**Background**

A large maker of hobby robots and model aircraft buys its camera heads from suppliers and renews the terms every year. It needs a small servo pan-tilt mount that points a light camera from a vehicle. The heads are assembled on more than one line. They must therefore go together with hand drivers, and their bought items must be standard ones.

We are a plastics products firm with a toolroom, moulding, printing, machining and assembly. Our regular suppliers cover sheet metal, turned parts, castings, springs, fasteners and electronics.

**Goals**

- Pan at least 160° and tilt at least 130°, about equally above and below level.
- Carry a 20 g camera, 28 x 28 mm. It may be a bare board or a module up to 9 mm thick at its edges. The user changes it without tools.
- Use the customer's stock micro servo on both axes, so that a failed one can be changed with a screwdriver.
- Supply 100,000 heads a year.

**Constraints**

- Servo: 4.8 V, 0.18 N m at stall, 0.06 N m lasting, 11 g. Case 22.8 x 12.2 mm, 30.8 mm high with its shaft, 32.3 mm over the ears, ear holes 27.8 mm apart, 21-tooth output, 250 mm lead. It comes with plastic horns.
- The structure must withstand stall on either axis.
- Mass with servos, without camera: 45 g at most.
- Height above the vehicle at any tilt, with camera but without lens: 80 mm at most.
- Swept radius about the pan axis, on the same terms: 60 mm at most.
- Fixing: four M2 screws on a 31 x 27 mm pattern.
- Use is outdoors in dry or damp air. Rain sealing is not required.

**Design reasoning**

**1. What loads the head**

The camera is light. The tilting mass with camera is about 35 g, and no part of it is more than about 31 mm from the tilt axis. Holding it takes at most 0.035 × 9.81 × 0.031 = 0.011 N m, against 0.06 N m lasting. The stock servo is ample on both axes.

The structure is therefore sized by stall, 0.18 N m, which comes whenever the head is blocked. The other hard limits are 80 mm of height and 60 mm of swept radius.

**2. The pan servo hangs in the moving bracket, shaft down**

The obvious layout stands the pan servo in the base with a yoke on top. Its height adds up as follows:

- 1.5 mm floor
- 32.5 mm from the servo's bottom to the horn's outer face
- 1.3 mm wall
- 1 mm clearance
- 17 mm for the camera's lower edge when it looks 75° down
- 31 mm for its upper corner

That is 84 mm, which is too tall. I turn the servo over instead. Its horn is fixed to a thin base and its body rides in the bracket, beside the tilting head rather than under it. The tilt axis then lies 40 mm above the vehicle, and the camera's corner reaches about 71 mm.

The servo's shaft is near one end of its case, and that end faces the tilt axis. The tilt axis is 18.4 mm ahead of the pan axis, and the swept radius is √(49.5² + 14.7²) = 52 mm. With the servo the other way round, the tilt axis would be about 29 mm ahead and the radius 62 mm, over the limit.

**3. How close the two servos may pass**

The tilt servo sits behind the camera and turns with it. Its lower ear sweeps a radius of 12.1 mm and passes the pan servo's upper edge by about 1 mm. That fixes the 18.4 mm.

Tilt is set at 75° each way. The user's signal must keep to this, as the model has no stop there yet. Looking 75° up, the tilt servo's flank is about 1.2 mm above the pan servo. At 90° it would be 2 mm inside it.

The tilt servo also sets the width. Its 32.5 mm from bottom to horn face spans from the outside of one arm to 0.7 mm short of the other arm's inner face.

**4. A bracket in two halves, closed on the servo**

A one-piece bracket would need slides in its mould for the details outside each arm, and its ear grooves would be trapped. I split it on the plane through the pan axis. Each half draws along the tilt axis without slides, and that one pull forms the ear groove, window, arm and pivot details.

Two 2 x 14 mm screws close the halves. The seam stays 0.3 mm open, so the screws clamp the servo's ears and case instead of bringing nylon against nylon.

One arm holds the tilt servo's horn. The other has a 4.6 mm pin that runs in a lug on the platform, with 0.2 to 0.3 mm of play on the diameter.

If the front column of the horn arm, about 5.5 x 2 mm, took all the stall torque in bending, the stress would be 180 / (2 × 5.5² / 6) = 18 MPa. Damp PA6 yields at roughly twice that.

**5. Torque goes through beads, not small screws**

Bought horns vary in outline, and a 1.4 mm screw in 1.5 mm of acetal is a poor torque joint. Each horn lies in a moulded pocket with 0.15 mm of room a side, and small crush beads take up that room.

- **Pan:** eight beads, four of them loaded in each direction. 0.18 / (2 × (0.0084 + 0.0058)) = 6.3 N each.
- **Tilt:** a 7.1 mm bore centres the hub, and one of two beads at the tip takes 0.18 / 0.0122 = 15 N.

The six horn screws pass through 1.7 mm holes and only hold the horns down.

**6. The pan joint has no bearing of its own**

The pan servo's output carries the head. The tilting head's weight loads it with at most 0.035 × 9.81 × 0.05 = 0.017 N m, but a blocked tilt axis can put more than the stall torque on it: 0.18 × 49.5 / 31.1 = 0.29 N m if the camera's far edge is caught level with the tilt axis, and more if the head is caught higher or nearer that axis. A wide running ring under the bracket would be stiffer, but the pan servo's case stands 2.4 mm out below the bracket and would interrupt its running face. Rock at this joint stays open, and its strength at tilt stall has to be tested. If either falls short, the bracket needs running pads beside the case, and the base a track for them.

**7. A camera seat for two kinds of camera**

Screws would break the tool-free rule, so the platform has two spring clips.

- **Module, 9 mm thick:** hooks close 0.1 mm above it. They stand 26.2 mm apart as moulded.
- **Bare board:** it lies far below the hooks. A shallow swell inside each clip stands 0.25 mm into its edge and grips it.
- **Lengthwise:** two chamfered ribs, 28.4 mm apart, locate either kind.

Each hook moves 0.9 mm as a camera goes in. Just above the clip's flared root the strain is 1.5 × 1.66 × 0.9 / 7.7² = 3.8 %. Nylon that has taken up moisture accepts this a few times, but dry nylon has little to spare. The mouldings are therefore conditioned before a camera is fitted. For repeated changes the usual guide is only about 3.5 % damp and 2.5 % dry, so the clips must become thinner or the hooks shallower before release.

**8. Material and making**

All four structural pieces are black PA6, for the clips, the thread-forming screws and the running pin. At 100,000 of each a year, injection moulding in hardened steel tools is the clear choice over printing.

- **Base:** straight pull along the pan axis.
- **Bracket halves:** straight pull along the tilt axis.
- **Platform:** parted at the plate's back. Steel reaches through slots in the plate to form the hooks. One slide forms the lug, and another the two pilot holes.
- **Draft:** 1° on walls, 0.6° on seats and bores, 3° beside shut-offs.

Bought items are two servos, a four-arm horn trimmed to length, a single-arm horn and twelve screws: two for the bracket, two for the ears, six for the horns and two M2 for the shafts.

**9. Leads**

Both leads hang down the bracket's front, near the pan axis and clear of the lens. I estimate that full travel draws up to 50 mm from the slack. The installer ties each lead down beyond that length, because the head has no clip for it.

**10. Assembly and service**

1. Trim the four-arm horn.
2. Screw the single-arm horn into its arm from the inside.
3. Put the platform's lug on the pin. Bring in the tilt servo behind its posts and drive two 2 x 8 mm self-tappers. The servo has 0.7 mm of side room and the lug overlaps the pin by 1.6 mm, so the lug cannot slide off.
4. Slide the pan servo into the pin half, add the horn half, then drive the bracket screws and the tilt shaft screw.
5. Screw the four-arm horn into the base from below, push in the pan shaft and drive its screw from below.

Each servo is powered and held at mid-travel while its spline engages. The bracket then points along the base and the camera looks 4° above level. One tooth off shows as 17°.

To change a servo, the steps are reversed. Levering the lug over the pin is a shortcut still to be tested.

**11. Check against the brief**

| Target | Verdict |
|---|---|
| Pan 160°, tilt 130° | Met: 180° and 150°; drag of the leads to be tested |
| 20 g camera | Met for torque; grip on a bare board to be tested, as only friction keeps it down |
| Camera change without tools | Tool-free, but not met for repeated use: 3.8 % strain against about 2.5 % dry; clips or hooks to be changed, then repeated use, above all in dry air, to be tested |
| Stock servo on both axes, changed with a screwdriver | Met; the pan shaft screw needs the base off the vehicle |
| 0.18 N m stall | To be tested: the arm and bead figures are low, but beads and clamped nylon creep, and a blocked tilt axis also tips the pan servo's output with 0.29 N m or more |
| 45 g | Met: about 39 g |
| 80 mm height | Met: 71 mm |
| 60 mm radius | Met: 52 mm, leads apart |
| M2 on 31 x 27 mm | Pattern met; the head stands over the screws; panning it aside clears the front two but leaves the rear two partly under an arm, access to be tested |
| Damp air | To be tested: nylon swells and loosens the camera seat; the eight blackened horn and ear screws would rust and must be zinc-plated or stainless |
| Hand-driver assembly, standard items | Met, with one horn to trim |
| 100,000 a year | Suits the moulds; not costed |

Also still open are rock at the pan output and the horn screws. These have only about one diameter of thread, so they need a torque-limited driver, its setting to be found by stripping trials.

design.py (build123d, millimetres) builds the pieces and their assembly, and ends with product, the parts list, where each made piece names the folder of its shop programs. Its other words: bodies: what moves as one, the first standing still; joins: how the copies of a body hold; joints: a tree, each at 0 in the pose drawn; couples: gears, screws, belts and cables; cables: drawn only; order: each copy with the way it comes from, and how far; show: about six seconds of the product at work; stands: false if it is held, hung or bolted down; mounted: what a wall, door or bench holds; carries: the load of its use; yearly: how many are made in a year; spec: the ratings, loads, sizes and flows of such a product; drives: what moves each axis; tools: tool points with their payload. Part 1 of 2:

FILE: design.py
"""Four nylon mouldings, two bought micro servos with their horns, twelve screws."""

import math

from build123d import *


# Pose and travel, degrees. Pan counts from the base's long side, tilt is the camera's elevation.
PAN_POSE, TILT_POSE = -6, 46
PAN_TRAVEL, TILT_TRAVEL = 180, 150

# Moulding
DRAFT, FINE_DRAFT, SHUT_DRAFT = 1, 0.6, 3  # walls; seats and bores; faces beside which steel shuts on steel
EDGE_R, ROOT_R, LEAD_IN = 0.4, 0.5, 0.3
MARK_D, MARK_DEPTH = 3.6, 0.1  # seats of the ejector pins
BEAD_R, CRUSH = 0.4, 0.05  # crush beads, and how far each stands into what it grips

# Screws: diameter, length
BRACKET_SCREW, EAR_SCREW, SHAFT_SCREW = (2, 14), (2, 8), (2, 4)
HORN_SCREW, HORN_SCREW_PITCH, HORN_SCREW_TIP = (1.4, 3), 0.45, 0.2  # its chamfered tip stands out, so that full threads fill the horn
PILOT_D, CLEAR_D, HEAD_ROOM_D = 1.6, 2.2, 4.1
SMALL_CLEAR_D, SMALL_HEAD_ROOM_D = 1.7, 3  # wider than a horn can move in its pocket: its screws only hold it down

# Servo, with the standard micro mounting (case 23 x 12, ears, spline). Its output is the z axis, its ears stand on z = 0, its long end points to -x.
SERVO_L, SERVO_W, SERVO_END, SERVO_R, SERVO_WALL = 22.8, 12.2, 6.1, 0.8, 0.8
SERVO_MID = SERVO_END - SERVO_L / 2
SERVO_UP, SERVO_DOWN, COVER_H = 6.8, 17, 3.2
EARS_L, EAR_T, EAR_R, EAR_PITCH, EAR_SLIT = 32.3, 2.5, 1, 27.8, 1.1
COLLAR_D, COLLAR_TOP, GEAR_CAP_D = 11.8, 10.8, 5.8
SPLINE_D, SPLINE_ROOT_D, SPLINE_TEETH, SPLINE_TOP, SPLINE_H = 4.8, 4.3, 21, 13.8, 2.7
CASE_SCREW_D, CASE_SCREW_L, CASE_HEAD_D, CASE_HEAD_H = 1.1, 20, 2.4, 0.8
CASE_SCREW_X, CASE_SCREW_Y = 10, 4.7
PIN_BOSS_D, CASE_STEP, CASE_STEP_X, DIMPLE_D = 3, 0.25, -10, 1.6
DECK_T, GEAR_PIN_D, POT_SHAFT_D, RUN = 1, 1.2, 1.2, 0.05
STAGES = [(0.2, 9, 47), (0.25, 10, 38), (0.3, 8, 32), (0.4, 7, 23)]  # module, pinion, wheel: 261 to 1
TOOTH_SHIFT, BACKLASH = 0.4, 0.05
GEAR_Z = [(0.3, 1.3, 3.2), (1.8, 2.9, 5.6), (4.2, 5.5, 9.2)]  # underside, top of wheel, top of pinion
OUTPUT_Z, LUG_R, LUG_ANGLE, OVERRUN = (6.2, 9.2), (3.2, 4.2), 20, 5
GEAR_PIN_X = -STAGES[3][0] * (STAGES[3][1] + STAGES[3][2]) / 2
MOTOR_X = GEAR_PIN_X - STAGES[0][0] * (STAGES[0][1] + STAGES[0][2]) / 2
MOTOR_D, MOTOR_FLATS, MOTOR_L, MOTOR_BOSS_D, MOTOR_SHAFT_D = 10, 8, 12, 4, 1
TAG, TAG_PITCH, POT_LEG_D = (1.2, 0.3), 7, 0.6
ROTOR_D, CAN_T = 6.4, 0.4
POT_D, POT_H, POT_LEG_X, POT_LEG_PITCH = 9, 4, -3.4, 2.4
BOARD_L, BOARD_W, BOARD_T, BOARD_CORNER = 20.4, 10, 0.8, 2.4
BOARD_TOP = -DECK_T - MOTOR_L
CHIP_X, PAD_X = 0.4, 4
CORE_D = 1.1  # one core of the flat lead
LEAD_Z = BOARD_TOP - BOARD_T - CORE_D / 2
PLUG_L, PLUG_W, PLUG_T, PLUG_PITCH = 14, 7.9, 2.7, 2.54  # three-way JR socket

# Horns. The outer face lies on z = 0 and the hub points up.
HORN_T, HUB_D, HUB_H, HORN_SINK, HORN_SINK_D, HORN_WEB = 1.5, 7, 4.2, 0.8, 4.7, 0.9
HORN_HOLE_D, HORN_FIRST, HORN_PITCH = 1, 4.6, 2
HORN_HOLES = [HORN_FIRST + k * HORN_PITCH for k in range(5)]
ARM_HORN_L, ARM_HORN_TIP_R = 12.4, 2
CROSS_LONG, CROSS_ROOT_W, CROSS_TIP_W, CROSS_SHORT, CROSS_SHORT_W = 9.6, 6.6, 5, 8.2, 4
HORN_PLAY, HUB_PLAY = 0.15, 0.05  # a side: round the arms, where beads take it up, and round the arm horn's hub
HORN_SEAT = HORN_SCREW[1] - HORN_T - HORN_SCREW_TIP  # wall under the head of each horn screw
HORN_FACE = SPLINE_TOP + HORN_WEB + HORN_SINK  # above the servo's ears

# Base. The pan axis is its z axis.
BASE_L, BASE_W, BASE_H, BASE_R, BASE_OFFSET = 37, 33, 3, 3, 4.2
BASE_HOLLOW, BASE_RIM, BASE_PAD_R = 0.7, 1.2, 3
BASE_HOLES, BASE_HOLE_D, BASE_SINK_D, BASE_SINK = (31, 27), 2.4, 4.2, 1.4  # for M2 screws
RING_D, RING_WALL, RING_TOP = 23, 1.1, 10.8
POCKET_Z, POCKET_RIB_T, POCKET_RIB_TOP, POCKET_R = 3.4, 1, 6, 1.8
LONG_BEAD_X, SHORT_BEAD_Y = 8.4, 5.8
ACCESS_D, BASE_MARK_D, BASE_MARK_R = 5.4, 2.4, 8
CROSS_SEAT_Z = POCKET_Z - HORN_SEAT

# Bracket halves. The origin lies in the split, under the middle of the servo box.
BOX_Z, BOX_L, BOX_Y, BOX_R, BOX_WALL = 14.5, 37, 9.6, 2, 2.2
SEAM = 0.3  # stays open: the halves close on the pan servo, not on each other
SHELF_UNDER, SHELF_TOP, BEVEL_L, BEVEL_H = 7.1, 9.3, 2.4, 1.2
ARM_T, HORN_ARM_Y, PIN_ARM_Y = 2, 16.7, 16.2
SHOULDER_W, SHOULDER_Z, CREASE_Z, INNER_SHOULDER_W, INNER_CREASE_Z = 4.6, 7.2, 11.5, 2.4, 11.9
PIVOT_X, PIVOT_Z, NOSE_R, SERVO_X = 23.2, 25.5, 4.9, -0.5
STRUT_FOOT_Z, STRUT_HEAD = 9.3, (8.6, 29)
WINDOW_X, WINDOW_Z, WINDOW_R = (-4.2, 7.6, 12.7), (12.1, 21.4), 1
GUSSET_X, GUSSET_T, GUSSET_Z = 7.1, 1.3, 4.4
SERVO_PLAY, EAR_PLAY, EAR_END_PLAY, JAW_X, JAW_L = 0.5, 0.25, 0.2, 8.6, 4
EAR_BEAD_X, EAR_BEAD_FROM = 14.2, 2  # beads that lay the pan servo's ears against the roofs of their grooves
BRACKET_SCREW_X, BRACKET_SCREW_Z, BRACKET_SEAT_Y = 15, 6.8, 7.8
SPIGOT_D, SPIGOT_L, SPIGOT_PLAY, PILOT_DEPTH = 2.9, 1.2, 0.2, 7.8
RIM_T, RIM_H = 0.75, 2.3
PIN_D, PIN_PLAY, LUG_PLAY, ARM_MARK, POST_MARK = 4.6, 0.2, 0.5, (15.2, 25.5), (15.5, 17)
PAN_EARS_Z = POCKET_Z + HORN_FACE - BOX_Z
HORN_Y = HORN_ARM_Y + RIM_H
TILT_EARS_Y = HORN_FACE - HORN_Y

# Platform. The tilt axis is its y axis, the camera looks along z, the round end points to -x.
PLATE_BACK, PLATE_T, PLATE_W, PLATE_R = 6.3, 1.8, 34.4, 8.5
PLATE_FACE = PLATE_BACK + PLATE_T
PLATE_TOP_X, PLATE_STEP_X, PLATE_FOOT_X, FOOT_W, CHEEK_X = -29.5, -1, 8.4, 25.2, (-20, -16)
CAMERA_W, CAMERA_H, SEAT_X, SEAT_Y = 28, 9, -12, -0.7  # seat of a 28 x 28 camera: a bare board, or a module 9 thick at its edges
CLIP_L, CLIP_H, CLIP_T, CLIP_GAP, CLIP_LEAN, FLARE_H = 15.4, 11.7, 1.1, 0.3, 0.6, 1.4
FLARE_W = {-1: 0.8, 1: 1.6}  # each clip's root blends out toward the plate's edge on its side
HOOK_PLAY, HOOK_W, HOOK_LAND, HOOK_RAMP, MOUTH_W, SLOT_W = 0.1, 0.6, 0.2, 30, 30, 3
GRIP, GRIP_R = 0.25, 25  # each clip's inner face swells in the middle, where its root gives, and presses on a bare board's edge, also once damp air has widened the nylon
RIB_PLAY, RIB_LEAD = 0.4, (0.7, 1.1)
RIB_T, RIB_H, TOP_RIB_L, LOW_RIB_L, LOW_RIB_Y = 1.4, 2.8, 14.4, 6.8, -2.8
FORK_Y, FORK_GAP, FORK_L, FORK_SLOT, FORK_T, FORK_H, FORK_HOOK = 8.6, 3.6, 2.4, 3.8, 1.3, 3.5, (0.6, 1.3)
POST_T, POST_R, POST_FOOT_X, PLATE_MARK, POST_PANEL = 2, 2.2, -26.6, (-24, 9.5), (9.6, 6)
POST_GRIP = 3  # each post is thickened from behind, where the self-tapper cuts its thread
LUG_Y, LUG_T, LUG_EYE_R, LUG_FOOT_X = PIN_ARM_Y + LUG_PLAY, 1.6, 4.2, -14.5
EAR_HOLES_X = (SERVO_MID - EAR_PITCH / 2, SERVO_MID + EAR_PITCH / 2)

ON_FLOOR = (Align.CENTER, Align.CENTER, Align.MIN)
HANGING = (Align.CENTER, Align.CENTER, Align.MAX)


def slope(degrees):
    return math.tan(math.radians(degrees))


def polar(radius, degrees, centre=(0, 0)):
    return (centre[0] + radius * math.cos(math.radians(degrees)), centre[1] + radius * math.sin(math.radians(degrees)))


def touch(point, centre, radius, hand):
    """Where a line from the point touches the circle; hand 1 takes the side counter-clockwise from the point."""
    dx, dy = point[0] - centre[0], point[1] - centre[1]
    return polar(radius, math.degrees(math.atan2(dy, dx) + hand * math.acos(radius / math.hypot(dx, dy))), centre)


def near(shapes, *points):
    return [shapes.sort_by_distance(p)[0] for p in points]


def core_pin(d, depth, from_far=False, draft=FINE_DRAFT):
    """Cuts a drafted hole along z from each current place. It is d across at the pin's tip; the pin enters at the place, or from the far end."""
    radii = (d / 2 + depth * slope(draft), d / 2)
    Cone(*(radii[::-1] if from_far else radii), depth, align=ON_FLOOR, mode=Mode.SUBTRACT)


def bead(height):
    """A drafted crush bead that stands on z = 0, with a lead-in at its top."""
    with BuildPart(mode=Mode.PRIVATE) as rib:
        with BuildSketch(Plane.XZ):
            ramp = height - 2 * LEAD_IN
            Polygon((0, 0), (BEAD_R, 0), (BEAD_R - ramp * slope(FINE_DRAFT), ramp), (BEAD_R / 4, height), (0, height), align=None)
        revolve(axis=Axis.Z)
    return rib.part


def teardrop(grow=0.0):
    """Outline of the arm horn, pointing to -x, grown all round."""
    big, small, tip = HUB_D / 2 + grow, ARM_HORN_TIP_R + grow, (-ARM_HORN_L, 0)
    angle = 90 + math.degrees(math.asin((big - small) / ARM_HORN_L))
    with BuildSketch(mode=Mode.PRIVATE) as outline:
        with BuildLine():
            ThreePointArc(polar(big, -angle), (big, 0), polar(big, angle))
            Line(polar(big, angle), polar(small, angle, tip))
            ThreePointArc(polar(small, angle, tip), polar(small, 180, tip), polar(small, -angle, tip))
            Line(polar(small, -angle, tip), polar(big, -angle))
        make_face()
    return outline.sketch


# ---------------------------------------------------------------- base


def cross_channel(grow):
    """The cross that the trimmed horn lies in, run out past the ring and grown all round."""
    reach = RING_D / 2 + 1 + grow
    root, tip = CROSS_ROOT_W / 2 + grow, (CROSS_ROOT_W - (CROSS_ROOT_W - CROSS_TIP_W) * reach / CROSS_LONG) / 2 + grow
    with BuildSketch(mode=Mode.PRIVATE) as channel:
        Polygon((-reach, -tip), (0, -root), (reach, -tip), (reach, tip), (0, root), (-reach, tip), align=None)
        Rectangle(CROSS_SHORT_W + 2 * grow, 2 * reach)
        fillet([v for v in channel.vertices() if math.hypot(v.X, v.Y) < reach / 2], POCKET_R + POCKET_RIB_T - grow)
    return channel.sketch


def cross_screw_places():
    return [polar(HORN_HOLES[1], 90 * k) for k in range(4)]


def cross_bead_places():
    """One bead at each flank of the horn's four arms."""
    flank = (CROSS_ROOT_W - (CROSS_ROOT_W - CROSS_TIP_W) * LONG_BEAD_X / CROSS_LONG) / 2
    pair = [(LONG_BEAD_X, flank + BEAD_R - CRUSH), (CROSS_SHORT_W / 2 + BEAD_R - CRUSH, SHORT_BEAD_Y)]
    return [(i * x, j * y, POCKET_Z) for x, y in pair for i in (-1, 1) for j in (-1, 1)]


def make_base():
    with BuildPart() as base:
        with BuildSketch():
            with Locations((BASE_OFFSET, 0)):
                RectangleRounded(BASE_L, BASE_W, BASE_R)
        extrude(amount=BASE_H, taper=DRAFT)
        fillet(base.edges().group_by(Axis.Z)[-1], EDGE_R)
        # shallow hollow underneath, inside a rim and four pads
        with BuildSketch() as hollow:
            with Locations((BASE_OFFSET, 0)):
                Rectangle(BASE_L - 2 * BASE_RIM, BASE_W - 2 * BASE_RIM)
                with GridLocations(BASE_L, BASE_W, 2, 2):
                    RectangleRounded(BASE_L - BASE_HOLES[0] + 2 * BASE_PAD_R, BASE_W - BASE_HOLES[1] + 2 * BASE_PAD_R, BASE_PAD_R, mode=Mode.SUBTRACT)
        extrude(amount=BASE_HOLLOW, taper=SHUT_DRAFT, mode=Mode.SUBTRACT)
        # ring
        ring_r, lean = RING_D / 2, (RING_TOP - BASE_H) * slope(DRAFT)
        with BuildSketch(Plane.XZ) as wall:
            inner = ring_r - RING_WALL
            Polygon((inner - 1, BASE_H), (inner - 1, BASE_H - 1), (ring_r + 1, BASE_H - 1), (ring_r + 1, BASE_H), (ring_r, BASE_H),
                    (ring_r - lean, RING_TOP), (inner + lean, RING_TOP), (inner, BASE_H), align=None)
            fillet(near(wall.vertices(), (inner, BASE_H), (ring_r, BASE_H)), ROOT_R)
            fillet(wall.vertices().group_by(Axis.Y)[-1], EDGE_R / 2)
        revolve(axis=Axis.Z)
        # ribbed pocket whose beads grip the horn and take its torque
        deep = POCKET_RIB_TOP - POCKET_Z
        with BuildPart() as pocket:
            with BuildSketch(Plane.XY.offset(BASE_H - 1)):
                Circle(RING_D)
            extrude(amount=1)
            with BuildSketch(Plane.XY.offset(BASE_H)):
                add(cross_channel(HORN_PLAY + POCKET_RIB_T))
            extrude(amount=POCKET_RIB_TOP - BASE_H, taper=DRAFT)
            fillet(pocket.faces().filter_by(Plane.XY).sort_by(Axis.Z)[1].inner_wires()[0].edges(), LEAD_IN)
            with BuildSketch(Plane.XY.offset(POCKET_RIB_TOP)):
                add(cross_channel(HORN_PLAY + deep * slope(DRAFT)))
            extrude(amount=-deep, taper=DRAFT, mode=Mode.SUBTRACT)
            chamfer(pocket.faces().sort_by(Axis.Z)[-1].inner_wires()[0].edges(), LEAD_IN)
            Cylinder(ring_r - RING_WALL / 2, RING_TOP, align=ON_FLOOR, mode=Mode.INTERSECT)
        with Locations(*cross_bead_places()):
            add(bead(deep - LEAD_IN - EDGE_R))
        with Locations(*[(*polar(BASE_MARK_R, 45 + 90 * k), BASE_H - MARK_DEPTH) for k in range(4)]):
            core_pin(BASE_MARK_D, MARK_DEPTH, from_far=True, draft=SHUT_DRAFT)
        # holes: shaft screw, horn screws from below, mounting screws from above
        core_pin(ACCESS_D, POCKET_Z, draft=DRAFT)
        with Locations(*cross_screw_places()):
            core_pin(SMALL_CLEAR_D, POCKET_Z)
            core_pin(SMALL_HEAD_ROOM_D, CROSS_SEAT_Z, draft=DRAFT)
        with Locations((BASE_OFFSET, 0)):
            with GridLocations(*BASE_HOLES, 2, 2):
                core_pin(BASE_HOLE_D, BASE_H - BASE_SINK, draft=DRAFT)
                with Locations((0, 0, BASE_H - BASE_SINK)):
                    core_pin(BASE_SINK_D, BASE_SINK, from_far=True, draft=DRAFT)
    return base.part


# ---------------------------------------------------------------- bracket halves, both drawn toward -y

SPLIT = Plane.XZ.offset(SEAM / 2)
BRACKET_SCREWS = [(x, BRACKET_SCREW_Z) for x in (-BRACKET_SCREW_X, BRACKET_SCREW_X)]
ARM_SCREWS = [(PIVOT_X - r, PIVOT_Z) for r in (HORN_HOLES[1], HORN_HOLES[3])]


def trough(arm_y, reach=40):
    """The room above the shelf and inside the arm; it falls away over the shelf's rear edge as a bevel."""
    inner = arm_y - ARM_T
    foot = inner - INNER_SHOULDER_W
    with BuildPart(mode=Mode.PRIVATE) as room:
        with BuildSketch(Plane.YZ.offset(BEVEL_L - BOX_L / 2)) as section:
            Polygon((0, SHELF_TOP), (0, 2 * reach), (-inner, 2 * reach), (-inner, INNER_CREASE_Z), (-foot, SHELF_TOP + foot * slope(SHUT_DRAFT)), align=None)
            fillet(near(section.vertices(), (-foot, SHELF_TOP)), 2 * ROOT_R)
        extrude(section.sketch, amount=2 * reach, dir=(1, 0, 0))
        extrude(section.sketch, amount=reach, dir=Vector(-BEVEL_L, 0, -BEVEL_H).normalized())
    return room.part


def servo_room():
    """Window, hollow and ear grooves of one half. The bracket screws press the grooves' ends on the edges of the servo's ears,
    below the screws, and two jaws in the shelf's window on the ends of its case, above them."""
    flank, wide = SERVO_W / 2, (SERVO_W + SERVO_PLAY) / 2
    low, high = PAN_EARS_Z - EAR_T - EAR_PLAY, PAN_EARS_Z + flank * slope(FINE_DRAFT)
    with BuildPart(mode=Mode.PRIVATE) as room:
        with BuildSketch(Plane.XZ):
            with Locations((SERVO_X, -SERVO_PLAY)):
                Rectangle(SERVO_L + SERVO_PLAY + 2 * wide * slope(SHUT_DRAFT), CREASE_Z, align=(Align.CENTER, Align.MIN))
        extrude(amount=wide, taper=SHUT_DRAFT)
        fillet(room.faces().sort_by(Axis.Y)[0].edges().filter_by(Axis.Z), SERVO_R)
        with BuildSketch(Plane.XZ.offset(wide)):
            with Locations((SERVO_X, SHELF_TOP)):
                with GridLocations(2 * JAW_X, 0, 2, 1):
                    Rectangle(JAW_L, CREASE_Z - SHELF_UNDER + 2 * ROOT_R)
        extrude(amount=flank - wide, taper=SHUT_DRAFT, mode=Mode.SUBTRACT)
        with BuildSketch(Plane.XZ):
            with Locations((SERVO_X, (low + SHELF_UNDER) / 2)):
                Rectangle(SERVO_L, SHELF_UNDER - low)
        extrude(amount=BOX_Y - BOX_WALL, taper=FINE_DRAFT)
        # grooves, with a lead-in all round
        with BuildSketch(Plane.XZ):
            with Locations((SERVO_X, (low + high) / 2)):
                Rectangle(EARS_L + EAR_END_PLAY + 2 * flank * slope(FINE_DRAFT), high - low)
        extrude(amount=flank, taper=FINE_DRAFT)
        mouth = SEAM / 2 + LEAD_IN
        with BuildSketch(Plane.XZ):
            with Locations((SERVO_X, high + mouth / 2)):
                Rectangle(EARS_L + EAR_END_PLAY + 2 * mouth, high - low + 1.5 * mouth, align=(Align.CENTER, Align.MAX))
        extrude(amount=2 * mouth, taper=40)
        with Locations(Plane.XZ.offset(EAR_BEAD_FROM)):
            with Locations((SERVO_X, PAN_EARS_Z - EAR_T + CRUSH - BEAD_R)):
                with GridLocations(2 * EAR_BEAD_X, 0, 2, 1):
                    Cone(BEAD_R / 4, BEAD_R, flank - EAR_BEAD_FROM, align=ON_FLOOR, mode=Mode.SUBTRACT)
    return room.part


def gussets(shoulder):
    """Two drafted webs between the servo box and the underside of the shelf."""
    with BuildPart(mode=Mode.PRIVATE) as webs:
        with BuildSketch(Plane.XZ.offset(BOX_Y)):
            with Locations((0, SHOULDER_Z)):
                with GridLocations(2 * GUSSET_X, 0, 2, 1):
                    Rectangle(GUSSET_T, 2 * SHOULDER_Z)
        extrude(amount=shoulder - BOX_Y, taper=DRAFT)
        with BuildSketch(Plane.YZ):
            Polygon((-BOX_Y, GUSSET_Z), (-BOX_Y, SHOULDER_Z), (-shoulder, SHOULDER_Z), align=None)
        extrude(amount=BOX_L, both=True, mode=Mode.INTERSECT)
    return webs.part


def bracket_half(arm_y):
    """What both halves share: half of the servo box, the shelf, the shoulder and the open arm."""
    end, pivot = BOX_L / 2, (PIVOT_X, PIVOT_Z)
    chin, brow, shoulder = PIVOT_Z - NOSE_R, touch(STRUT_HEAD, pivot, NOSE_R, -1), arm_y - SHOULDER_W
    with BuildPart(mode=Mode.PRIVATE) as half:
        with BuildSketch(SPLIT) as side:
            with BuildLine():
                Polyline(brow, STRUT_HEAD, (-end, STRUT_FOOT_Z), (-end, 0), (end, 0), (end, chin), (PIVOT_X, chin))
                ThreePointArc((PIVOT_X, chin), (PIVOT_X + NOSE_R, PIVOT_Z), brow)
            make_face()
            fillet(near(side.vertices(), (-end, 0), (end, 0), STRUT_HEAD), BOX_R)
            fillet(near(side.vertices(), (end, chin)), WINDOW_R)
        extrude(amount=arm_y - SEAM / 2, taper=DRAFT)
        add(trough(arm_y), mode=Mode.SUBTRACT)
        # step back from the arm to the box
        with BuildSketch(Plane.YZ) as step:
            Polygon((-BOX_Y, -1), (-BOX_Y, SHELF_UNDER), (-shoulder, SHOULDER_Z), (-arm_y, CREASE_Z), (-arm_y, -1), align=None)
            fillet(near(step.vertices(), (-BOX_Y, SHELF_UNDER)), ROOT_R)
        extrude(amount=BOX_L, both=True, mode=Mode.SUBTRACT)
        with BuildSketch(Plane.XZ.offset(arm_y)) as window:
            Polygon((WINDOW_X[0], WINDOW_Z[0]), (WINDOW_X[2], WINDOW_Z[0]), (WINDOW_X[2], WINDOW_Z[1]), (WINDOW_X[1], WINDOW_Z[1]), align=None)
            fillet(window.vertices(), WINDOW_R)
        extrude(amount=-ARM_T, taper=DRAFT, mode=Mode.SUBTRACT)
        # soften the outer edges of the arm and of the box
        arm_face, box_face = (half.faces().filter_by(Plane.XZ).filter_by_position(Axis.Y, -y - 0.01, -y + 0.01)[0] for y in (arm_y, BOX_Y))
        fillet([e for e in arm_face.edges() if e.center().Z > CREASE_Z + 0.1], EDGE_R)
        fillet([e for e in box_face.edges() if e.center().Z < GUSSET_Z], EDGE_R)
        add(gussets(shoulder))
        add(servo_room(), mode=Mode.SUBTRACT)
    return half.part


def make_horn_half():
    with BuildPart() as half:
        add(bracket_half(HORN_ARM_Y))
        # rim and recess for the arm horn, bore for its hub
        with BuildSketch(Plane.XZ.offset(HORN_ARM_Y - EDGE_R)):
            with Locations((PIVOT_X, PIVOT_Z)):
                add(teardrop(HORN_PLAY + RIM_T))
        extrude(amount=RIM_H + EDGE_R, taper=DRAFT)
        fillet(half.edges().group_by(Axis.Y)[0], LEAD_IN)
        with BuildSketch(Plane.XZ.offset(HORN_Y)):
            with Locations((PIVOT_X, PIVOT_Z)):
                add(teardrop(HORN_PLAY + HORN_T * slope(DRAFT)))
        extrude(amount=-HORN_T, taper=DRAFT, mode=Mode.SUBTRACT)
        # the bore centres the hub, and a bead at each flank of the horn's tip takes the torque
        floor = HORN_Y - HORN_T
        with Locations(Plane.XZ.offset(floor)):
            with Locations(*[polar(ARM_HORN_TIP_R + BEAD_R - CRUSH, angle, (PIVOT_X - ARM_HORN_L, PIVOT_Z)) for angle in (-100, 100)]):
                add(bead(HORN_T - EDGE_R / 2))
        with Locations(Plane.XZ.offset(HORN_ARM_Y - ARM_T)):
            wall = floor - HORN_ARM_Y + ARM_T
            with Locations((PIVOT_X, PIVOT_Z)):
                core_pin(HUB_D + 2 * HUB_PLAY, wall, from_far=True)
            # horn screws, sunk into the inner face so that the tilt servo passes over them
            with Locations(*ARM_SCREWS):
                core_pin(SMALL_CLEAR_D, wall)
                core_pin(SMALL_HEAD_ROOM_D, wall - HORN_SEAT, draft=DRAFT)
            with Locations(POST_MARK):
                core_pin(MARK_D, MARK_DEPTH, draft=SHUT_DRAFT)
        # spigots that set the halves to each other, with the pilot holes of the bracket screws
        with Locations(Plane.XZ.offset(-SPIGOT_L)):
            with Locations(*BRACKET_SCREWS):
                run = SPIGOT_L + SEAM / 2
                Cone(SPIGOT_D / 2 - run * slope(FINE_DRAFT), SPIGOT_D / 2, run, align=ON_FLOOR)
                chamfer(half.edges().group_by(Axis.Y)[-1], LEAD_IN)
                run = SPIGOT_L + PILOT_DEPTH
                core_pin(PILOT_D - run * slope(FINE_DRAFT), run)
    return half.part


def make_pin_half():
    with BuildPart() as half:
        add(bracket_half(PIN_ARM_Y))
        with Locations(Plane.XZ.offset(PIN_ARM_Y)):
            with Locations((PIVOT_X, PIVOT_Z)):
                run = LUG_Y + LUG_T - PIN_ARM_Y
                Cone(PIN_D / 2, PIN_D / 2 - run * slope(FINE_DRAFT), run, align=ON_FLOOR)
        chamfer(half.edges().group_by(Axis.Y)[0], LEAD_IN)
        with Locations(Plane.XZ.offset(PIN_ARM_Y - ARM_T)):
            with Locations(ARM_MARK):
                core_pin(MARK_D, MARK_DEPTH, draft=SHUT_DRAFT)
        # sockets for the spigots, screw holes, and sunk seats that run out under the shelf
        with Locations(Plane.XZ):
            with Locations(*BRACKET_SCREWS):
                core_pin(SPIGOT_D + SPIGOT_PLAY, SPIGOT_L + SEAM + LEAD_IN)
                core_pin(CLEAR_D, BRACKET_SEAT_Y)
        with Locations(Plane.XZ.offset(BRACKET_SEAT_Y)):
            with Locations(*BRACKET_SCREWS):
                core_pin(HEAD_ROOM_D, PIN_ARM_Y - BRACKET_SEAT_Y, from_far=True)
        mirror(about=Plane.XZ, mode=Mode.REPLACE)
    return half.part


# ---------------------------------------------------------------- platform

CLIP_Y = CAMERA_W / 2 + CLIP_GAP  # inner face at the root; the clips lean in and press on the camera
HOOK_Y, HOOK_Z = CLIP_Y - CLIP_LEAN, PLATE_FACE + CAMERA_H + HOOK_PLAY
FORK_X, FORK_HOOK_Z = PLATE_FOOT_X - FORK_SLOT + FORK_L / 2, PLATE_FACE + FORK_H - FORK_HOOK[1]


def upright(profiles, x, length):
    """Profiles across the platform, standing on its face and drawn along x, with drafted ends."""
    lean = CLIP_H * slope(SHUT_DRAFT)
    with BuildPart(mode=Mode.PRIVATE) as wall:
        with BuildSketch(Plane.YZ.offset(x)):
            for points in profiles:
                with BuildLine():
                    Polyline(*points, close=True)
                make_face()
        extrude(amount=length / 2, dir=(1, 0, 0), both=True)
        with BuildSketch(Plane.XZ):
            with Locations((x, PLATE_FACE)):
                Polygon((-length / 2, 0), (length / 2, 0), (length / 2 - lean, CLIP_H), (lean - length / 2, CLIP_H), align=None)
        extrude(amount=PLATE_W, both=True, mode=Mode.INTERSECT)
    return wall.part


def slots():
    """The drafted windows through which the core reaches the hooks of the clips and of the fork."""
    with BuildPart(mode=Mode.PRIVATE) as windows:
        grow = 2 * PLATE_T * slope(DRAFT)
        with BuildSketch(Plane.XY.offset(PLATE_BACK)):
            with Locations((SEAT_X, SEAT_Y)):
                with GridLocations(0, 2 * CLIP_Y - SLOT_W, 1, 2):
                    Rectangle(CLIP_L + grow, SLOT_W + grow)
            with Locations((PLATE_FOOT_X - FORK_SLOT / 2, FORK_Y)):
                Rectangle(FORK_SLOT + grow, FORK_GAP + grow)
        extrude(amount=PLATE_T, taper=DRAFT)
    return windows.part


def make_platform():
    with BuildPart() as platform:
        # the plate widens to a cheek where it carries the lug
        with BuildSketch(Plane.XY.offset(PLATE_BACK)) as plate:
            side, cheek, foot = PLATE_W / 2, LUG_Y + LUG_T, FOOT_W / 2
            Polygon((PLATE_TOP_X, -side), (PLATE_STEP_X, -side), (PLATE_STEP_X, -foot), (PLATE_FOOT_X, -foot), (PLATE_FOOT_X, foot), (PLATE_STEP_X, foot),
                    (PLATE_STEP_X, cheek), (CHEEK_X[1], cheek), (CHEEK_X[0], side), (PLATE_TOP_X, side), align=None)
            fillet(plate.vertices().group_by(Axis.X)[0], PLATE_R)
            fillet([*plate.vertices().group_by(Axis.X)[-1], *near(plate.vertices(), (PLATE_STEP_X, -side))], 2 * EDGE_R)
            fillet(near(plate.vertices(), (CHEEK_X[0], side), (CHEEK_X[1], cheek)), BOX_R)
        extrude(amount=PLATE_T, taper=DRAFT)
        fillet([e for e in platform.edges().group_by(Axis.Z)[-1] if e.center().X < PLATE_STEP_X - 1], EDGE_R / 2)
        add(slots(), mode=Mode.SUBTRACT)
        # two spring clips; a ramp springs each hook aside, and above it the tips open to a mouth that centres the camera
        top, out = PLATE_FACE + CLIP_H, CLIP_Y + CLIP_T
        barb = HOOK_Y - HOOK_W
        knee = (CAMERA_W / 2, HOOK_Z + HOOK_LAND + (CAMERA_W / 2 - barb) / slope(HOOK_RAMP))
        clip = [(out, PLATE_FACE + FLARE_H), (out - (CLIP_H - FLARE_H) * slope(FINE_DRAFT), top), (MOUTH_W / 2, top), knee,
                (barb + HOOK_LAND * slope(SHUT_DRAFT), HOOK_Z + HOOK_LAND), (barb, HOOK_Z), (HOOK_Y, HOOK_Z), (CLIP_Y, PLATE_FACE)]
        add(upright([[(SEAT_Y + s * y, z) for y, z in [(out + flare, PLATE_FACE), *clip]] for s, flare in FLARE_W.items()], SEAT_X, CLIP_L))
        with BuildPart():
            with Locations((SEAT_X, SEAT_Y, PLATE_FACE)):
                rise = HOOK_Z - PLATE_FACE
                with GridLocations(0, CAMERA_W + 2 * (GRIP_R - GRIP), 1, 2):
                    Cone(GRIP_R, GRIP_R + rise * slope(FINE_DRAFT), rise, align=ON_FLOOR)
                Box(CLIP_L, 2 * CLIP_Y + CLIP_T / 2, rise, align=ON_FLOOR, mode=Mode.INTERSECT)
        # ribs above and below the camera, chamfered toward it
        span = CAMERA_W + RIB_PLAY + RIB_T
        with BuildSketch(Plane.XY.offset(PLATE_FACE)):
            with Locations((SEAT_X - span / 2, SEAT_Y)):
                Rectangle(RIB_T, TOP_RIB_L)
            with Locations((SEAT_X + span / 2, LOW_RIB_Y)):
                Rectangle(RIB_T, LOW_RIB_L)
        extrude(amount=RIB_H, taper=DRAFT)
        fillet(platform.edges(Select.LAST).group_by(Axis.Z)[0], LEAD_IN)
        with BuildSketch(Plane.XZ):
            with Locations((SEAT_X, PLATE_FACE + RIB_H)):
                inner = (span - RIB_T) / 2
                for s in (-1, 1):
                    Polygon((s * inner, 0), (s * inner, -RIB_LEAD[1]), (s * (inner + RIB_LEAD[0]), 0), align=None)
        extrude(amount=TOP_RIB_L, both=True, mode=Mode.SUBTRACT)
        # fork that holds the camera's flat lead
        inner, top = FORK_GAP / 2, PLATE_FACE + FORK_H
        barb = inner - FORK_HOOK[0]
        prong = [(inner, PLATE_FACE), (inner + FORK_T, PLATE_FACE), (inner + FORK_T - EDGE_R, top), (inner, top),
                 (barb + HOOK_LAND * slope(SHUT_DRAFT), FORK_HOOK_Z + HOOK_LAND), (barb, FORK_HOOK_Z), (inner - (FORK_HOOK_Z - PLATE_FACE) * slope(DRAFT), FORK_HOOK_Z)]
        add(upright([[(FORK_Y + s * y, z) for y, z in prong] for s in (-1, 1)], FORK_X, FORK_L))
        # posts for the servo's ears; a sunk panel lies before the far one, and an ejector's seat behind it
        add(posts())
        feet = platform.edges(Select.LAST).filter_by(Axis.X).filter_by_position(Axis.Z, PLATE_BACK - 0.01, PLATE_BACK + 0.01)
        fillet([e for e in feet if e.center().X < SEAT_X and e.center().Y > TILT_EARS_Y], LEAD_IN)
        with BuildSketch(Plane.XY.offset(PLATE_BACK)):
            with Locations((POST_FOOT_X, TILT_EARS_Y)):
                Rectangle(*POST_PANEL, align=(Align.MIN, Align.MAX))
            with Locations(PLATE_MARK):
                Circle(MARK_D / 2 + ROOT_R)
        extrude(amount=MARK_DEPTH, taper=SHUT_DRAFT, mode=Mode.SUBTRACT)
        add(lug())
    return platform.part


def lug():
    """The eye that runs on the pin. A slide forms its outline and bore, the core its inner face."""
    foot, neck = (LUG_FOOT_X, PLATE_BACK), (PLATE_STEP_X, PLATE_BACK)
    with BuildPart(mode=Mode.PRIVATE) as eye:
        with BuildSketch(Plane.XZ.offset(-LUG_Y)):
            with BuildLine():
                a, b = touch(foot, (0, 0), LUG_EYE_R, 1), touch(neck, (0, 0), LUG_EYE_R, -1)
                Polyline(b, neck, (PLATE_STEP_X - PLATE_T, PLATE_FACE), (LUG_FOOT_X - PLATE_T, PLATE_FACE), foot, a)
                ThreePointArc(a, (0, -LUG_EYE_R), b)
            make_face()
        extrude(amount=-LUG_T, taper=DRAFT)
        with BuildSketch(Plane.YZ):
            deep = PLATE_BACK + 2 * LUG_EYE_R
            Polygon((LUG_Y, PLATE_BACK), (LUG_Y + deep * slope(FINE_DRAFT), -2 * LUG_EYE_R), (PLATE_W, -2 * LUG_EYE_R), (PLATE_W, PLATE_BACK), align=None)
        extrude(amount=-PLATE_TOP_X, both=True, mode=Mode.INTERSECT)
        with Locations(Plane.XZ.offset(-LUG_Y - LUG_T)):
            core_pin(PIN_D + PIN_PLAY, LUG_T)
        # blend at the root, which bends when the lug is levered over the pin
        with BuildSketch(Plane.YZ.offset(LUG_FOOT_X + 2 * ROOT_R)):
            with Locations((LUG_Y, PLATE_BACK)):
                Rectangle(2 * EDGE_R, EDGE_R, align=(Align.CENTER, Align.MAX))
            with Locations((LUG_Y - EDGE_R, PLATE_BACK - EDGE_R)):
                Circle(EDGE_R, mode=Mode.SUBTRACT)
        extrude(amount=PLATE_STEP_X - LUG_FOOT_X - 3 * ROOT_R)
    return eye.part


def post_blade(x, root, thickness):
    """A drafted blade from its root on the plate round the screw at x, with its face on the servo's ear."""
    seat, back = TILT_EARS_Y, TILT_EARS_Y + thickness
    lean = (PLATE_BACK + POST_R) * slope(FINE_DRAFT)
    with BuildPart(mode=Mode.PRIVATE) as blade:
        with BuildSketch(Plane.XZ.offset(-seat)):
            with BuildLine():
                a, b = touch(root[-1], (x, 0), POST_R, 1), touch(root[0], (x, 0), POST_R, -1)
                Polyline(b, *root, a)
                ThreePointArc(a, (x, -POST_R), b)
            make_face()
        extrude(amount=2 * thickness, dir=(0, 1, 0))
        with BuildSketch(Plane.YZ):
            Polygon((seat + lean, -POST_R), (back, -POST_R), (back + lean, PLATE_BACK), (back, PLATE_FACE), (seat + lean, PLATE_FACE), (seat, PLATE_BACK), align=None)
        extrude(amount=-PLATE_TOP_X, both=True, mode=Mode.INTERSECT)
    return blade.part


def posts():
    """The gusseted post at the servo's long end, and the plain one that overhangs the plate's foot on a small web."""
    far, close = EAR_HOLES_X
    half_root = POST_R + PLATE_BACK * slope(DRAFT)
    with BuildPart(mode=Mode.PRIVATE) as pair:
        add(post_blade(far, [(far + half_root, PLATE_BACK), (POST_FOOT_X, PLATE_BACK)], POST_T))
        add(post_blade(far, [(far + half_root, PLATE_BACK), (far - half_root, PLATE_BACK)], POST_GRIP))
        add(post_blade(close, [(close + half_root, PLATE_BACK), (PLATE_FOOT_X - EDGE_R, PLATE_FACE - EDGE_R), (close - half_root, PLATE_BACK)], POST_GRIP))
        # pilot holes of the self-tappers, each with a lead-in
        with Locations(Plane.XZ.offset(-TILT_EARS_Y - POST_GRIP - LEAD_IN)):
            with Locations((far, 0), (close, 0)):
                core_pin(PILOT_D - POST_GRIP * slope(FINE_DRAFT), POST_GRIP + LEAD_IN, from_far=True)
                with Locations((0, 0, POST_GRIP - LEAD_IN)):
                    Cone(PILOT_D / 2 - LEAD_IN, PILOT_D / 2 + LEAD_IN, 2 * LEAD_IN, align=ON_FLOOR, mode=Mode.SUBTRACT)
    return pair.part


# ---------------------------------------------------------------- the bought servo, part by part

CASE_SCREWS = [(SERVO_MID + i * CASE_SCREW_X, j * CASE_SCREW_Y) for i in (-1, 1) for j in (-1, 1)]
COVER_TOP = COVER_H - SERVO_DOWN
ROOF_Z = COLLAR_TOP - SERVO_WALL


def case_plan(inside=False):
    """The case seen along its shaft, or the room inside it between the four screw posts."""
    with BuildSketch(mode=Mode.PRIVATE) as plan:
        with Locations((SERVO_MID, 0)):
            RectangleRounded(SERVO_L - 2 * SERVO_WALL * inside, SERVO_W - 2 * SERVO_WALL * inside, SERVO_R)
        if inside:
            with Locations(*CASE_SCREWS):
                Circle(CASE_SCREW_D / 2 + 0.3, mode=Mode.SUBTRACT)
    return plan.sketch.faces().sort_by(SortBy.AREA)[-1]


def motor_plan(grow=0.0):
    with BuildSketch(mode=Mode.PRIVATE) as plan:
        with Locations((MOTOR_X, 0)):
            Circle(MOTOR_D / 2 + grow)
            Rectangle(MOTOR_FLATS + 2 * grow, 2 * MOTOR_D, mode=Mode.INTERSECT)
    return plan.sketch


def teeth(module, count, shift):
    """Involute spur teeth of 20 degrees, one of them on +x."""
    pitch_r, pressure = module * count / 2, math.radians(20)
    base_r, tip_r, root_r = pitch_r * math.cos(pressure), pitch_r + module * (0.85 + shift), pitch_r - module * (1.15 - shift)
    involute = lambda r: math.tan(a := math.acos(min(base_r / r, 1))) - a
    thick = module * (math.pi / 2 + 2 * shift * math.tan(pressure)) - BACKLASH / 2
    half = lambda r: math.degrees(thick / (2 * pitch_r) + involute(pitch_r) - involute(r))
    flank = (root_r, (root_r + tip_r) / 2, tip_r)
    edges = []
    for k in range(count):
        at, then = 360 * k / count, 360 * (k + 1) / count
        up, down = ([polar(r, at + s * half(r)) for r in flank[::-s]] for s in (-1, 1))
        edges += [Edge.make_three_point_arc(*up), Edge.make_line(up[-1], down[0]), Edge.make_three_point_arc(*down),
                  Edge.make_line(down[-1], polar(root_r, then - half(root_r)))]
    return Face(Wire(edges))


def spline(grow=0.0):
    """The standard 21-tooth micro servo spline."""
    return Face(Wire.make_polygon([polar((SPLINE_ROOT_D if k % 2 else SPLINE_D) / 2 + grow, 180 * k / SPLINE_TEETH) for k in range(2 * SPLINE_TEETH)]))


def sector(inner, outer, start, end):
    with BuildSketch(mode=Mode.PRIVATE) as arc:
        with BuildLine():
            ThreePointArc(polar(outer, start), polar(outer, (start + end) / 2), polar(outer, end))
            Line(polar(outer, end), polar(inner, end))
            ThreePointArc(polar(inner, end), polar(inner, (start + end) / 2), polar(inner, start))
            Line(polar(inner, start), polar(outer, start))
        make_face()
    return arc.sketch


def make_servo_top_case():
    """Ears, gear room and the collar that is the output's plain bearing."""
    with BuildPart() as case:
        extrude(case_plan(), amount=SERVO_UP, dir=(0, 0, 1))
        fillet(case.edges().group_by(Axis.Z)[-1], EDGE_R)
        with BuildSketch():
            with Locations((SERVO_MID, 0)):
                RectangleRounded(EARS_L, SERVO_W, EAR_R)
                with GridLocations(EAR_PITCH, 0, 2, 1):
                    Circle(CLEAR_D / 2, mode=Mode.SUBTRACT)
                with GridLocations(EARS_L, 0, 2, 1):
                    Rectangle(EARS_L - EAR_PITCH, EAR_SLIT, mode=Mode.SUBTRACT)
        extrude(amount=EAR_T)
        for wall, top, mode in ((0, COLLAR_TOP, Mode.ADD), (SERVO_WALL, ROOF_Z, Mode.SUBTRACT)):
            with BuildSketch(Plane.XY.offset(SERVO_UP - SERVO_WALL)):
                Circle(COLLAR_D / 2 - wall)
                with Locations((GEAR_PIN_X / 2, 0)):
                    SlotCenterToCenter(-GEAR_PIN_X, GEAR_CAP_D - 2 * wall)
            extrude(amount=top - SERVO_UP + SERVO_WALL, mode=mode)
        extrude(case_plan(inside=True), amount=SERVO_UP - SERVO_WALL, dir=(0, 0, 1), mode=Mode.SUBTRACT)
        # the gear cap is sunk round the boss of its pin, and the top steps down over the motor, where it has a dimple
        with BuildSketch(Plane.XY.offset(COLLAR_TOP)):
            with Locations((GEAR_PIN_X, 0)):
                Circle(GEAR_CAP_D)
            Circle(COLLAR_D / 2, mode=Mode.SUBTRACT)
            with Locations((GEAR_PIN_X, 0)):
                Circle(PIN_BOSS_D / 2, mode=Mode.SUBTRACT)
        extrude(amount=-CASE_STEP, mode=Mode.SUBTRACT)
        with Locations((CASE_STEP_X, 0, SERVO_UP)):
            Box(SERVO_L, SERVO_W, CASE_STEP, align=(Align.MAX, Align.CENTER, Align.MAX), mode=Mode.SUBTRACT)
        with Locations((MOTOR_X, 0, SERVO_UP - CASE_STEP)):
            Hole(DIMPLE_D / 2, CASE_STEP)
        # plain bearing of the output, stop for its lug, seat of the gear pin
        with Locations((0, 0, COLLAR_TOP)):
            Hole((SPLINE_D + RUN) / 2, SERVO_WALL)
        free = PAN_TRAVEL / 2 + OVERRUN + LUG_ANGLE / 2
        with BuildSketch(Plane.XY.offset(ROOF_Z)):
            add(sector(*LUG_R, free, 360 - free))
            with Locations((GEAR_PIN_X, 0)):
                Circle(GEAR_PIN_D)
        extrude(amount=GEAR_Z[2][2] + RUN - ROOF_Z)
        with Locations((GEAR_PIN_X, 0, 0)):
            Cylinder(GEAR_PIN_D / 2, ROOF_Z + SERVO_WALL / 3, align=ON_FLOOR, mode=Mode.SUBTRACT)
        with Locations(*CASE_SCREWS):
            Cylinder(CASE_SCREW_D / 2, SERVO_UP - 2 * SERVO_WALL, align=ON_FLOOR, mode=Mode.SUBTRACT)
    return case.part


def make_servo_middle_case():
    """The gear deck, with motor and potentiometer under it."""
    with BuildPart() as case:
        extrude(case_plan(), amount=-COVER_TOP, dir=(0, 0, -1))
        with BuildSketch(Plane.XY.offset(-DECK_T)):
            add(case_plan(inside=True))
        extrude(amount=-COVER_TOP, dir=(0, 0, -1), mode=Mode.SUBTRACT)
        # nests of the motor and the potentiometer under the deck
        with BuildSketch(Plane.XY.offset(-DECK_T)):
            add(case_plan())
            add(motor_plan(), mode=Mode.SUBTRACT)
            Circle(POT_D / 2, mode=Mode.SUBTRACT)
        extrude(amount=POT_H / 2, dir=(0, 0, -1))
        with Locations((GEAR_PIN_X, 0, 0)):
            Cylinder(GEAR_PIN_D, GEAR_Z[0][0] - RUN, align=ON_FLOOR)
        Cylinder(POT_SHAFT_D / 2 + 0.4, GEAR_Z[1][0] - RUN, align=ON_FLOOR)
        Hole((POT_SHAFT_D + RUN) / 2, -COVER_TOP)
        with Locations((GEAR_PIN_X, 0, -2 * DECK_T)):
            Cylinder(GEAR_PIN_D / 2, SERVO_UP, align=ON_FLOOR, mode=Mode.SUBTRACT)
        with Locations((MOTOR_X, 0, 0)):
            Hole(MOTOR_BOSS_D / 2, DECK_T)
        with Locations(*CASE_SCREWS):
            Hole(CASE_SCREW_D / 2, -COVER_TOP)
    return case.part


def make_servo_bottom_cover():
    with BuildPart() as cover:
        with BuildSketch(Plane.XY.offset(-SERVO_DOWN)):
            add(case_plan())
        extrude(amount=COVER_H, dir=(0, 0, 1))
        fillet(cover.edges().group_by(Axis.Z)[0], 1.5 * EDGE_R)
        with BuildSketch(Plane.XY.offset(SERVO_WALL - SERVO_DOWN)):
            add(case_plan(inside=True))
            with Locations(*CASE_SCREWS):
                Circle(CASE_HEAD_D / 2 + EDGE_R, mode=Mode.SUBTRACT)
        extrude(amount=COVER_H, dir=(0, 0, 1), mode=Mode.SUBTRACT)
        with Locations(*[(x, y, -SERVO_DOWN) for x, y in CASE_SCREWS]):
            Cylinder(CASE_SCREW_D / 2, COVER_H, align=ON_FLOOR, mode=Mode.SUBTRACT)
            Cylinder(CASE_HEAD_D / 2 + RUN, CASE_HEAD_H, align=ON_FLOOR, mode=Mode.SUBTRACT)
        # notch for the lead
        with Locations((SERVO_END, 0, COVER_TOP)):
            Box(3 * SERVO_WALL, 3 * CORE_D + EDGE_R, CORE_D + EDGE_R / 2, align=HANGING, mode=Mode.SUBTRACT)
    return cover.part


def make_servo_motor():
    """Can, magnets, end bell and the two tags that are soldered into the board."""
    with BuildPart() as motor:
        with BuildSketch(Plane.XY.offset(BOARD_TOP)):
            add(motor_plan())
        extrude(amount=MOTOR_L)
        with Locations((MOTOR_X, 0, BOARD_TOP)):
            with Locations((0, 0, -2 * BOARD_T)):
                Cylinder(MOTOR_BOSS_D / 2, MOTOR_L + 2 * BOARD_T + DECK_T - 2 * RUN, align=ON_FLOOR)
            with GridLocations(0, TAG_PITCH, 1, 2):
                Box(*TAG, 2 * BOARD_T, align=HANGING)
            with Locations((0, 0, DECK_T)):
                Cylinder(ROTOR_D / 2 + EDGE_R / 2, MOTOR_L - DECK_T - CAN_T, align=ON_FLOOR, mode=Mode.SUBTRACT)
            with Locations((0, 0, -BOARD_T)):
                Cylinder((MOTOR_SHAFT_D + RUN) / 2, 2 * MOTOR_L, align=ON_FLOOR, mode=Mode.SUBTRACT)
    return motor.part


def make_servo_rotor():
    """Three-pole armature, commutator, shaft and the pinion pressed on it."""
    module, count, _ = STAGES[0]
    low, high, commutator = BOARD_TOP + DECK_T + RUN, -DECK_T - CAN_T - RUN, 2.5
    with BuildPart() as rotor:
        with BuildSketch(Plane.XY.offset(low + commutator)):
            Circle(ROTOR_D / 2)
            with PolarLocations(ROTOR_D / 2, 3):
                Rectangle(ROTOR_D / 2, 0.8, mode=Mode.SUBTRACT)
        extrude(amount=high - low - commutator)
        with Locations((0, 0, low)):
            Cylinder(MOTOR_SHAFT_D, commutator, align=ON_FLOOR)
        with Locations((0, 0, BOARD_TOP - BOARD_T + RUN)):
            Cylinder(MOTOR_SHAFT_D / 2, MOTOR_L + DECK_T + BOARD_T + 1, align=ON_FLOOR)
        with BuildSketch(Plane.XY.offset(RUN)):
            add(teeth(module, count, TOOTH_SHIFT))
        extrude(amount=GEAR_Z[1][0], dir=(0, 0, 1))
    return rotor.part


def compound_gear(stage, hub_from=None):
    """The wheel of one stage with the pinion of the next on it."""
    (module, _, wheel), (next_module, pinion, _) = STAGES[stage], STAGES[stage + 1]
    low, mid, high = GEAR_Z[stage]
    with BuildPart() as gear:
        with BuildSketch(Plane.XY.offset(low)):
            add(teeth(module, wheel, -TOOTH_SHIFT))
        extrude(amount=mid - low, dir=(0, 0, 1))
        with BuildSketch(Plane.XY.offset(mid)):
            add(teeth(next_module, pinion, TOOTH_SHIFT))
        extrude(amount=high - mid, dir=(0, 0, 1))
        if hub_from:
            with Locations((0, 0, hub_from)):
                Cylinder(GEAR_PIN_D, low - hub_from, align=ON_FLOOR)
        Hole((GEAR_PIN_D + RUN) / 2, high)
    return gear.part


def make_servo_first_gear():
    return compound_gear(0)


def make_servo_second_gear():
    return compound_gear(1)


def make_servo_third_gear():
    return compound_gear(2, GEAR_Z[0][2] + RUN)


def pot_flat():
    """Section of the potentiometer's shaft where the output gear drives it."""
    with BuildSketch(mode=Mode.PRIVATE) as flat:
        Circle(POT_SHAFT_D / 2)
        Rectangle(POT_SHAFT_D, POT_SHAFT_D * 2 / 3, mode=Mode.INTERSECT)
    return flat.sketch


def make_servo_output_gear():
    """Last wheel, journal, stop lug and spline in one; a flatted bore drives the potentiometer."""
    module, _, count = STAGES[3]
    low, high = OUTPUT_Z
    hub_from = GEAR_Z[1][2] + RUN
    with BuildPart() as gear:
        with BuildSketch(Plane.XY.offset(low)):
            add(teeth(module, count, -TOOTH_SHIFT))
        extrude(amount=high - low, dir=(0, 0, 1))
        with Locations((0, 0, hub_from)):
            Cylinder(LUG_R[0] - EDGE_R / 2, ROOF_Z - RUN - hub_from, align=ON_FLOOR)
            Cylinder(SPLINE_D / 2, SPLINE_TOP - SPLINE_H - hub_from, align=ON_FLOOR)
        with BuildSketch(Plane.XY.offset(SPLINE_TOP - SPLINE_H)):
            add(spline())
        extrude(amount=SPLINE_H, dir=(0, 0, 1))
        with BuildSketch(Plane.XY.offset(high)):
            add(sector(LUG_R[0] - EDGE_R, LUG_R[1], -LUG_ANGLE / 2, LUG_ANGLE / 2))
        extrude(amount=ROOF_Z - high - 2 * RUN, dir=(0, 0, 1))
        with Locations((0, 0, SPLINE_TOP)):
            Hole(SHAFT_SCREW[0] / 2, SHAFT_SCREW[1])
        with BuildSketch(Plane.XY.offset(hub_from)):
            add(pot_flat())
        extrude(amount=high - hub_from, mode=Mode.SUBTRACT)
    return gear.part

def make_servo_gear_pin():
    with BuildPart() as pin:
        with Locations((0, 0, -2 * DECK_T)):
            Cylinder(GEAR_PIN_D / 2, ROOF_Z + 2 * DECK_T + SERVO_WALL / 3, align=ON_FLOOR)
    return pin.part


def make_servo_potentiometer():
    under = -DECK_T - POT_H
    with BuildPart() as pot:
        with Locations((0, 0, under)):
            Cylinder(POT_D / 2, POT_H, align=ON_FLOOR)
            with Locations((0, 0, SERVO_WALL)):
                Cylinder(POT_D / 2 - SERVO_WALL, POT_H - 2 * SERVO_WALL, align=ON_FLOOR, mode=Mode.SUBTRACT)
                Cylinder((POT_SHAFT_D + RUN) / 2, POT_H, align=ON_FLOOR, mode=Mode.SUBTRACT)
            with Locations((POT_LEG_X, 0)):
                with GridLocations(0, POT_LEG_PITCH, 1, 3):
                    Cylinder(POT_LEG_D / 2, under - BOARD_TOP + 1.5 * BOARD_T, align=HANGING)
    return pot.part


def make_servo_wiper_shaft():
    """The potentiometer's shaft with the disc that carries its wiper."""
    low, neck = -DECK_T - POT_H + SERVO_WALL + RUN, GEAR_Z[1][2] + RUN
    with BuildPart() as shaft:
        with Locations((0, 0, low)):
            Cylinder(POT_D / 2 - 1.5 * SERVO_WALL, POT_H - 2 * SERVO_WALL - 2 * RUN, align=ON_FLOOR)
            Cylinder(POT_SHAFT_D / 2, neck - low, align=ON_FLOOR)
        with BuildSketch(Plane.XY.offset(neck)):
            add(pot_flat())
        extrude(amount=OUTPUT_Z[1] - neck - EDGE_R)
    return shaft.part


def make_servo_board():
    """The servo's own control board, carried by the motor's tags and the potentiometer's legs"""
    with BuildPart() as board:
        with BuildSketch(Plane.XY.offset(BOARD_TOP - BOARD_T)) as outline:
            with Locations((SERVO_MID, 0)):
                Rectangle(BOARD_L, BOARD_W)
            chamfer(outline.vertices(), BOARD_CORNER)
            with Locations((MOTOR_X, 0)):
                Circle(MOTOR_BOSS_D / 2, mode=Mode.SUBTRACT)
                with GridLocations(0, TAG_PITCH, 1, 2):
                    Rectangle(*TAG, mode=Mode.SUBTRACT)
            with Locations((POT_LEG_X, 0)):
                with GridLocations(0, POT_LEG_PITCH, 1, 3):
                    Circle(POT_LEG_D / 2, mode=Mode.SUBTRACT)
        extrude(amount=BOARD_T)
        # regulator and the chip resistors and capacitors round it
        with Locations((0, 0, BOARD_TOP - BOARD_T)):
            with Locations((-6.5, 0)):
                Box(1.4, 2.9, 1, align=HANGING)
            with Locations((-6.5, -3.2), (-6.5, 3.2), (-1, 4.2), (1.4, 4.2)):
                Box(1.6, 0.8, 0.6, align=HANGING)
    return board.part


def make_servo_chip():
    """Controller and motor bridge in an SO-8 case."""
    with BuildPart() as chip:
        with Locations((CHIP_X, 0, BOARD_TOP - BOARD_T)):
            Box(4.9, 3.9, 1.5, align=HANGING)
            with GridLocations(1.27, 0, 4, 1):
                Box(0.4, 6, 0.3, align=HANGING)
    return chip.part


def make_servo_plug():
    with BuildPart() as plug:
        Box(PLUG_L, PLUG_W, PLUG_T, align=(Align.MIN, Align.CENTER, Align.MIN))
        chamfer(plug.edges().filter_by(Axis.X).group_by(Axis.Z)[-1], 0.6)  # the bevels key it
        with Locations((0, 0, PLUG_T / 2)):
            with GridLocations(0, PLUG_PITCH, 1, 3):
                Box(4, 1.6, 1.6, mode=Mode.SUBTRACT)
                with Locations((PLUG_L, 0)):
                    Box(PLUG_L, 0.9, 0.9, mode=Mode.SUBTRACT)
    return plug.part


def horn(outline, holes):
    with BuildPart() as arm:
        extrude(outline, amount=HORN_T, dir=(0, 0, 1))
        Cylinder(HUB_D / 2, HUB_H, align=ON_FLOOR)
        chamfer(arm.edges().group_by(Axis.Z)[-1], LEAD_IN)
        with Locations((0, 0, HUB_H)):
            Cone(SPLINE_ROOT_D / 2 - RUN, SPLINE_D / 2 + LEAD_IN / 2, 1.5 * LEAD_IN, align=HANGING, mode=Mode.SUBTRACT)
        Cylinder(HORN_SINK_D / 2, HORN_SINK, align=ON_FLOOR, mode=Mode.SUBTRACT)
        Hole(CLEAR_D / 2, HUB_H)
        with BuildSketch(Plane.XY.offset(HORN_SINK + HORN_WEB)):
            add(spline())
        extrude(amount=HUB_H, dir=(0, 0, 1), mode=Mode.SUBTRACT)
        with Locations(*holes):
            Hole(HORN_HOLE_D / 2, HUB_H)
    return arm.part


def make_arm_horn():
    """The five-hole single arm."""
    return horn(teardrop(), [(-r, 0) for r in HORN_HOLES])


def make_cross_horn():
    """The four-arm horn, its long arms trimmed to three holes."""
    with BuildSketch() as outline:
        root, tip = CROSS_ROOT_W / 2, CROSS_TIP_W / 2
        Polygon((-CROSS_LONG, -tip), (0, -root), (CROSS_LONG, -tip), (CROSS_LONG, tip), (0, root), (-CROSS_LONG, tip), align=None)
        SlotOverall(2 * CROSS_SHORT, CROSS_SHORT_W, rotation=90)
    return horn(outline.sketch, [polar(r, 90 * k) for k in range(4) for r in HORN_HOLES[: 3 - k % 2]])


# ---------------------------------------------------------------- screws


def pan_head_screw(d, length, head_d, head_h, point):
    """Cross-recessed pan head screw; it bears on z = 0 and its shank points down."""
    with BuildPart() as screw:
        with BuildSketch(Plane.XZ):
            with BuildLine():
                tip = 0.1 * d if point else 0.38 * d
                Polyline((0.3 * head_d, head_h), (0, head_h), (0, -length), (tip, -length), (d / 2, (0.8 if point else 0.12) * d - length),
                         (d / 2, 0), (head_d / 2, 0), (head_d / 2, head_h / 2))
                TangentArc((head_d / 2, head_h / 2), (0.3 * head_d, head_h), tangent=(0, 1))
            make_face()
        revolve(axis=Axis.Z)
        with BuildSketch(Plane.XZ, Plane.YZ):
            Polygon((-0.08 * head_d, 0.25 * head_h), (0.08 * head_d, 0.25 * head_h), (0.28 * head_d, head_h), (-0.28 * head_d, head_h), align=None)
        extrude(amount=0.06 * head_d, both=True, mode=Mode.SUBTRACT)
    return screw.part


def tapping_screw(d, length, point):
    return pan_head_screw(d, length, 1.9 * d, 0.8 * d, point)


def machine_screw(d, length):
    return pan_head_screw(d, length, 2 * d, 0.8 * d, point=False)


def make_bracket_screw():
    return tapping_screw(*BRACKET_SCREW, point=True)


def make_horn_screw():
    return tapping_screw(*HORN_SCREW, point=False)


def make_ear_screw():
    return tapping_screw(*EAR_SCREW, point=True)


def make_shaft_screw():
    return machine_screw(*SHAFT_SCREW)


def make_servo_case_screw():
    return pan_head_screw(CASE_SCREW_D, CASE_SCREW_L, CASE_HEAD_D, CASE_HEAD_H, point=False)


# ---------------------------------------------------------------- places

BRACKET = Rot(0, 0, PAN_POSE) * Pos(SERVO_MID - SERVO_X, 0, BOX_Z)
PLATFORM = BRACKET * Pos(PIVOT_X, 0, PIVOT_Z) * Rot(0, 90 - TILT_POSE, 0)
PAN_SERVO = BRACKET * Pos(SERVO_X - SERVO_MID, 0, PAN_EARS_Z) * Rot(180, 0, 0)
TILT_SERVO = PLATFORM * Pos(0, TILT_EARS_Y, 0) * Rot(90, 0, 0)
SERVOS = (PAN_SERVO, TILT_SERVO)
GEAR_X = (MOTOR_X, GEAR_PIN_X, 0, GEAR_PIN_X, 0)  # rotor, three compound gears, output
HORN_TEETH = 5  # the arm horn stands so many spline teeth from the middle of its servo's travel
HORN_TURN = (PAN_POSE, 90 - TILT_POSE)  # each horn against its servo's case
OUTPUT_TURN = (HORN_TURN[0], HORN_TURN[1] - HORN_TEETH * 360 / SPLINE_TEETH)
HORNS = [servo * Rot(0, 0, turn) * Pos(0, 0, HORN_FACE) * Rot(180, 0, 0) for servo, turn in zip(SERVOS, HORN_TURN)]
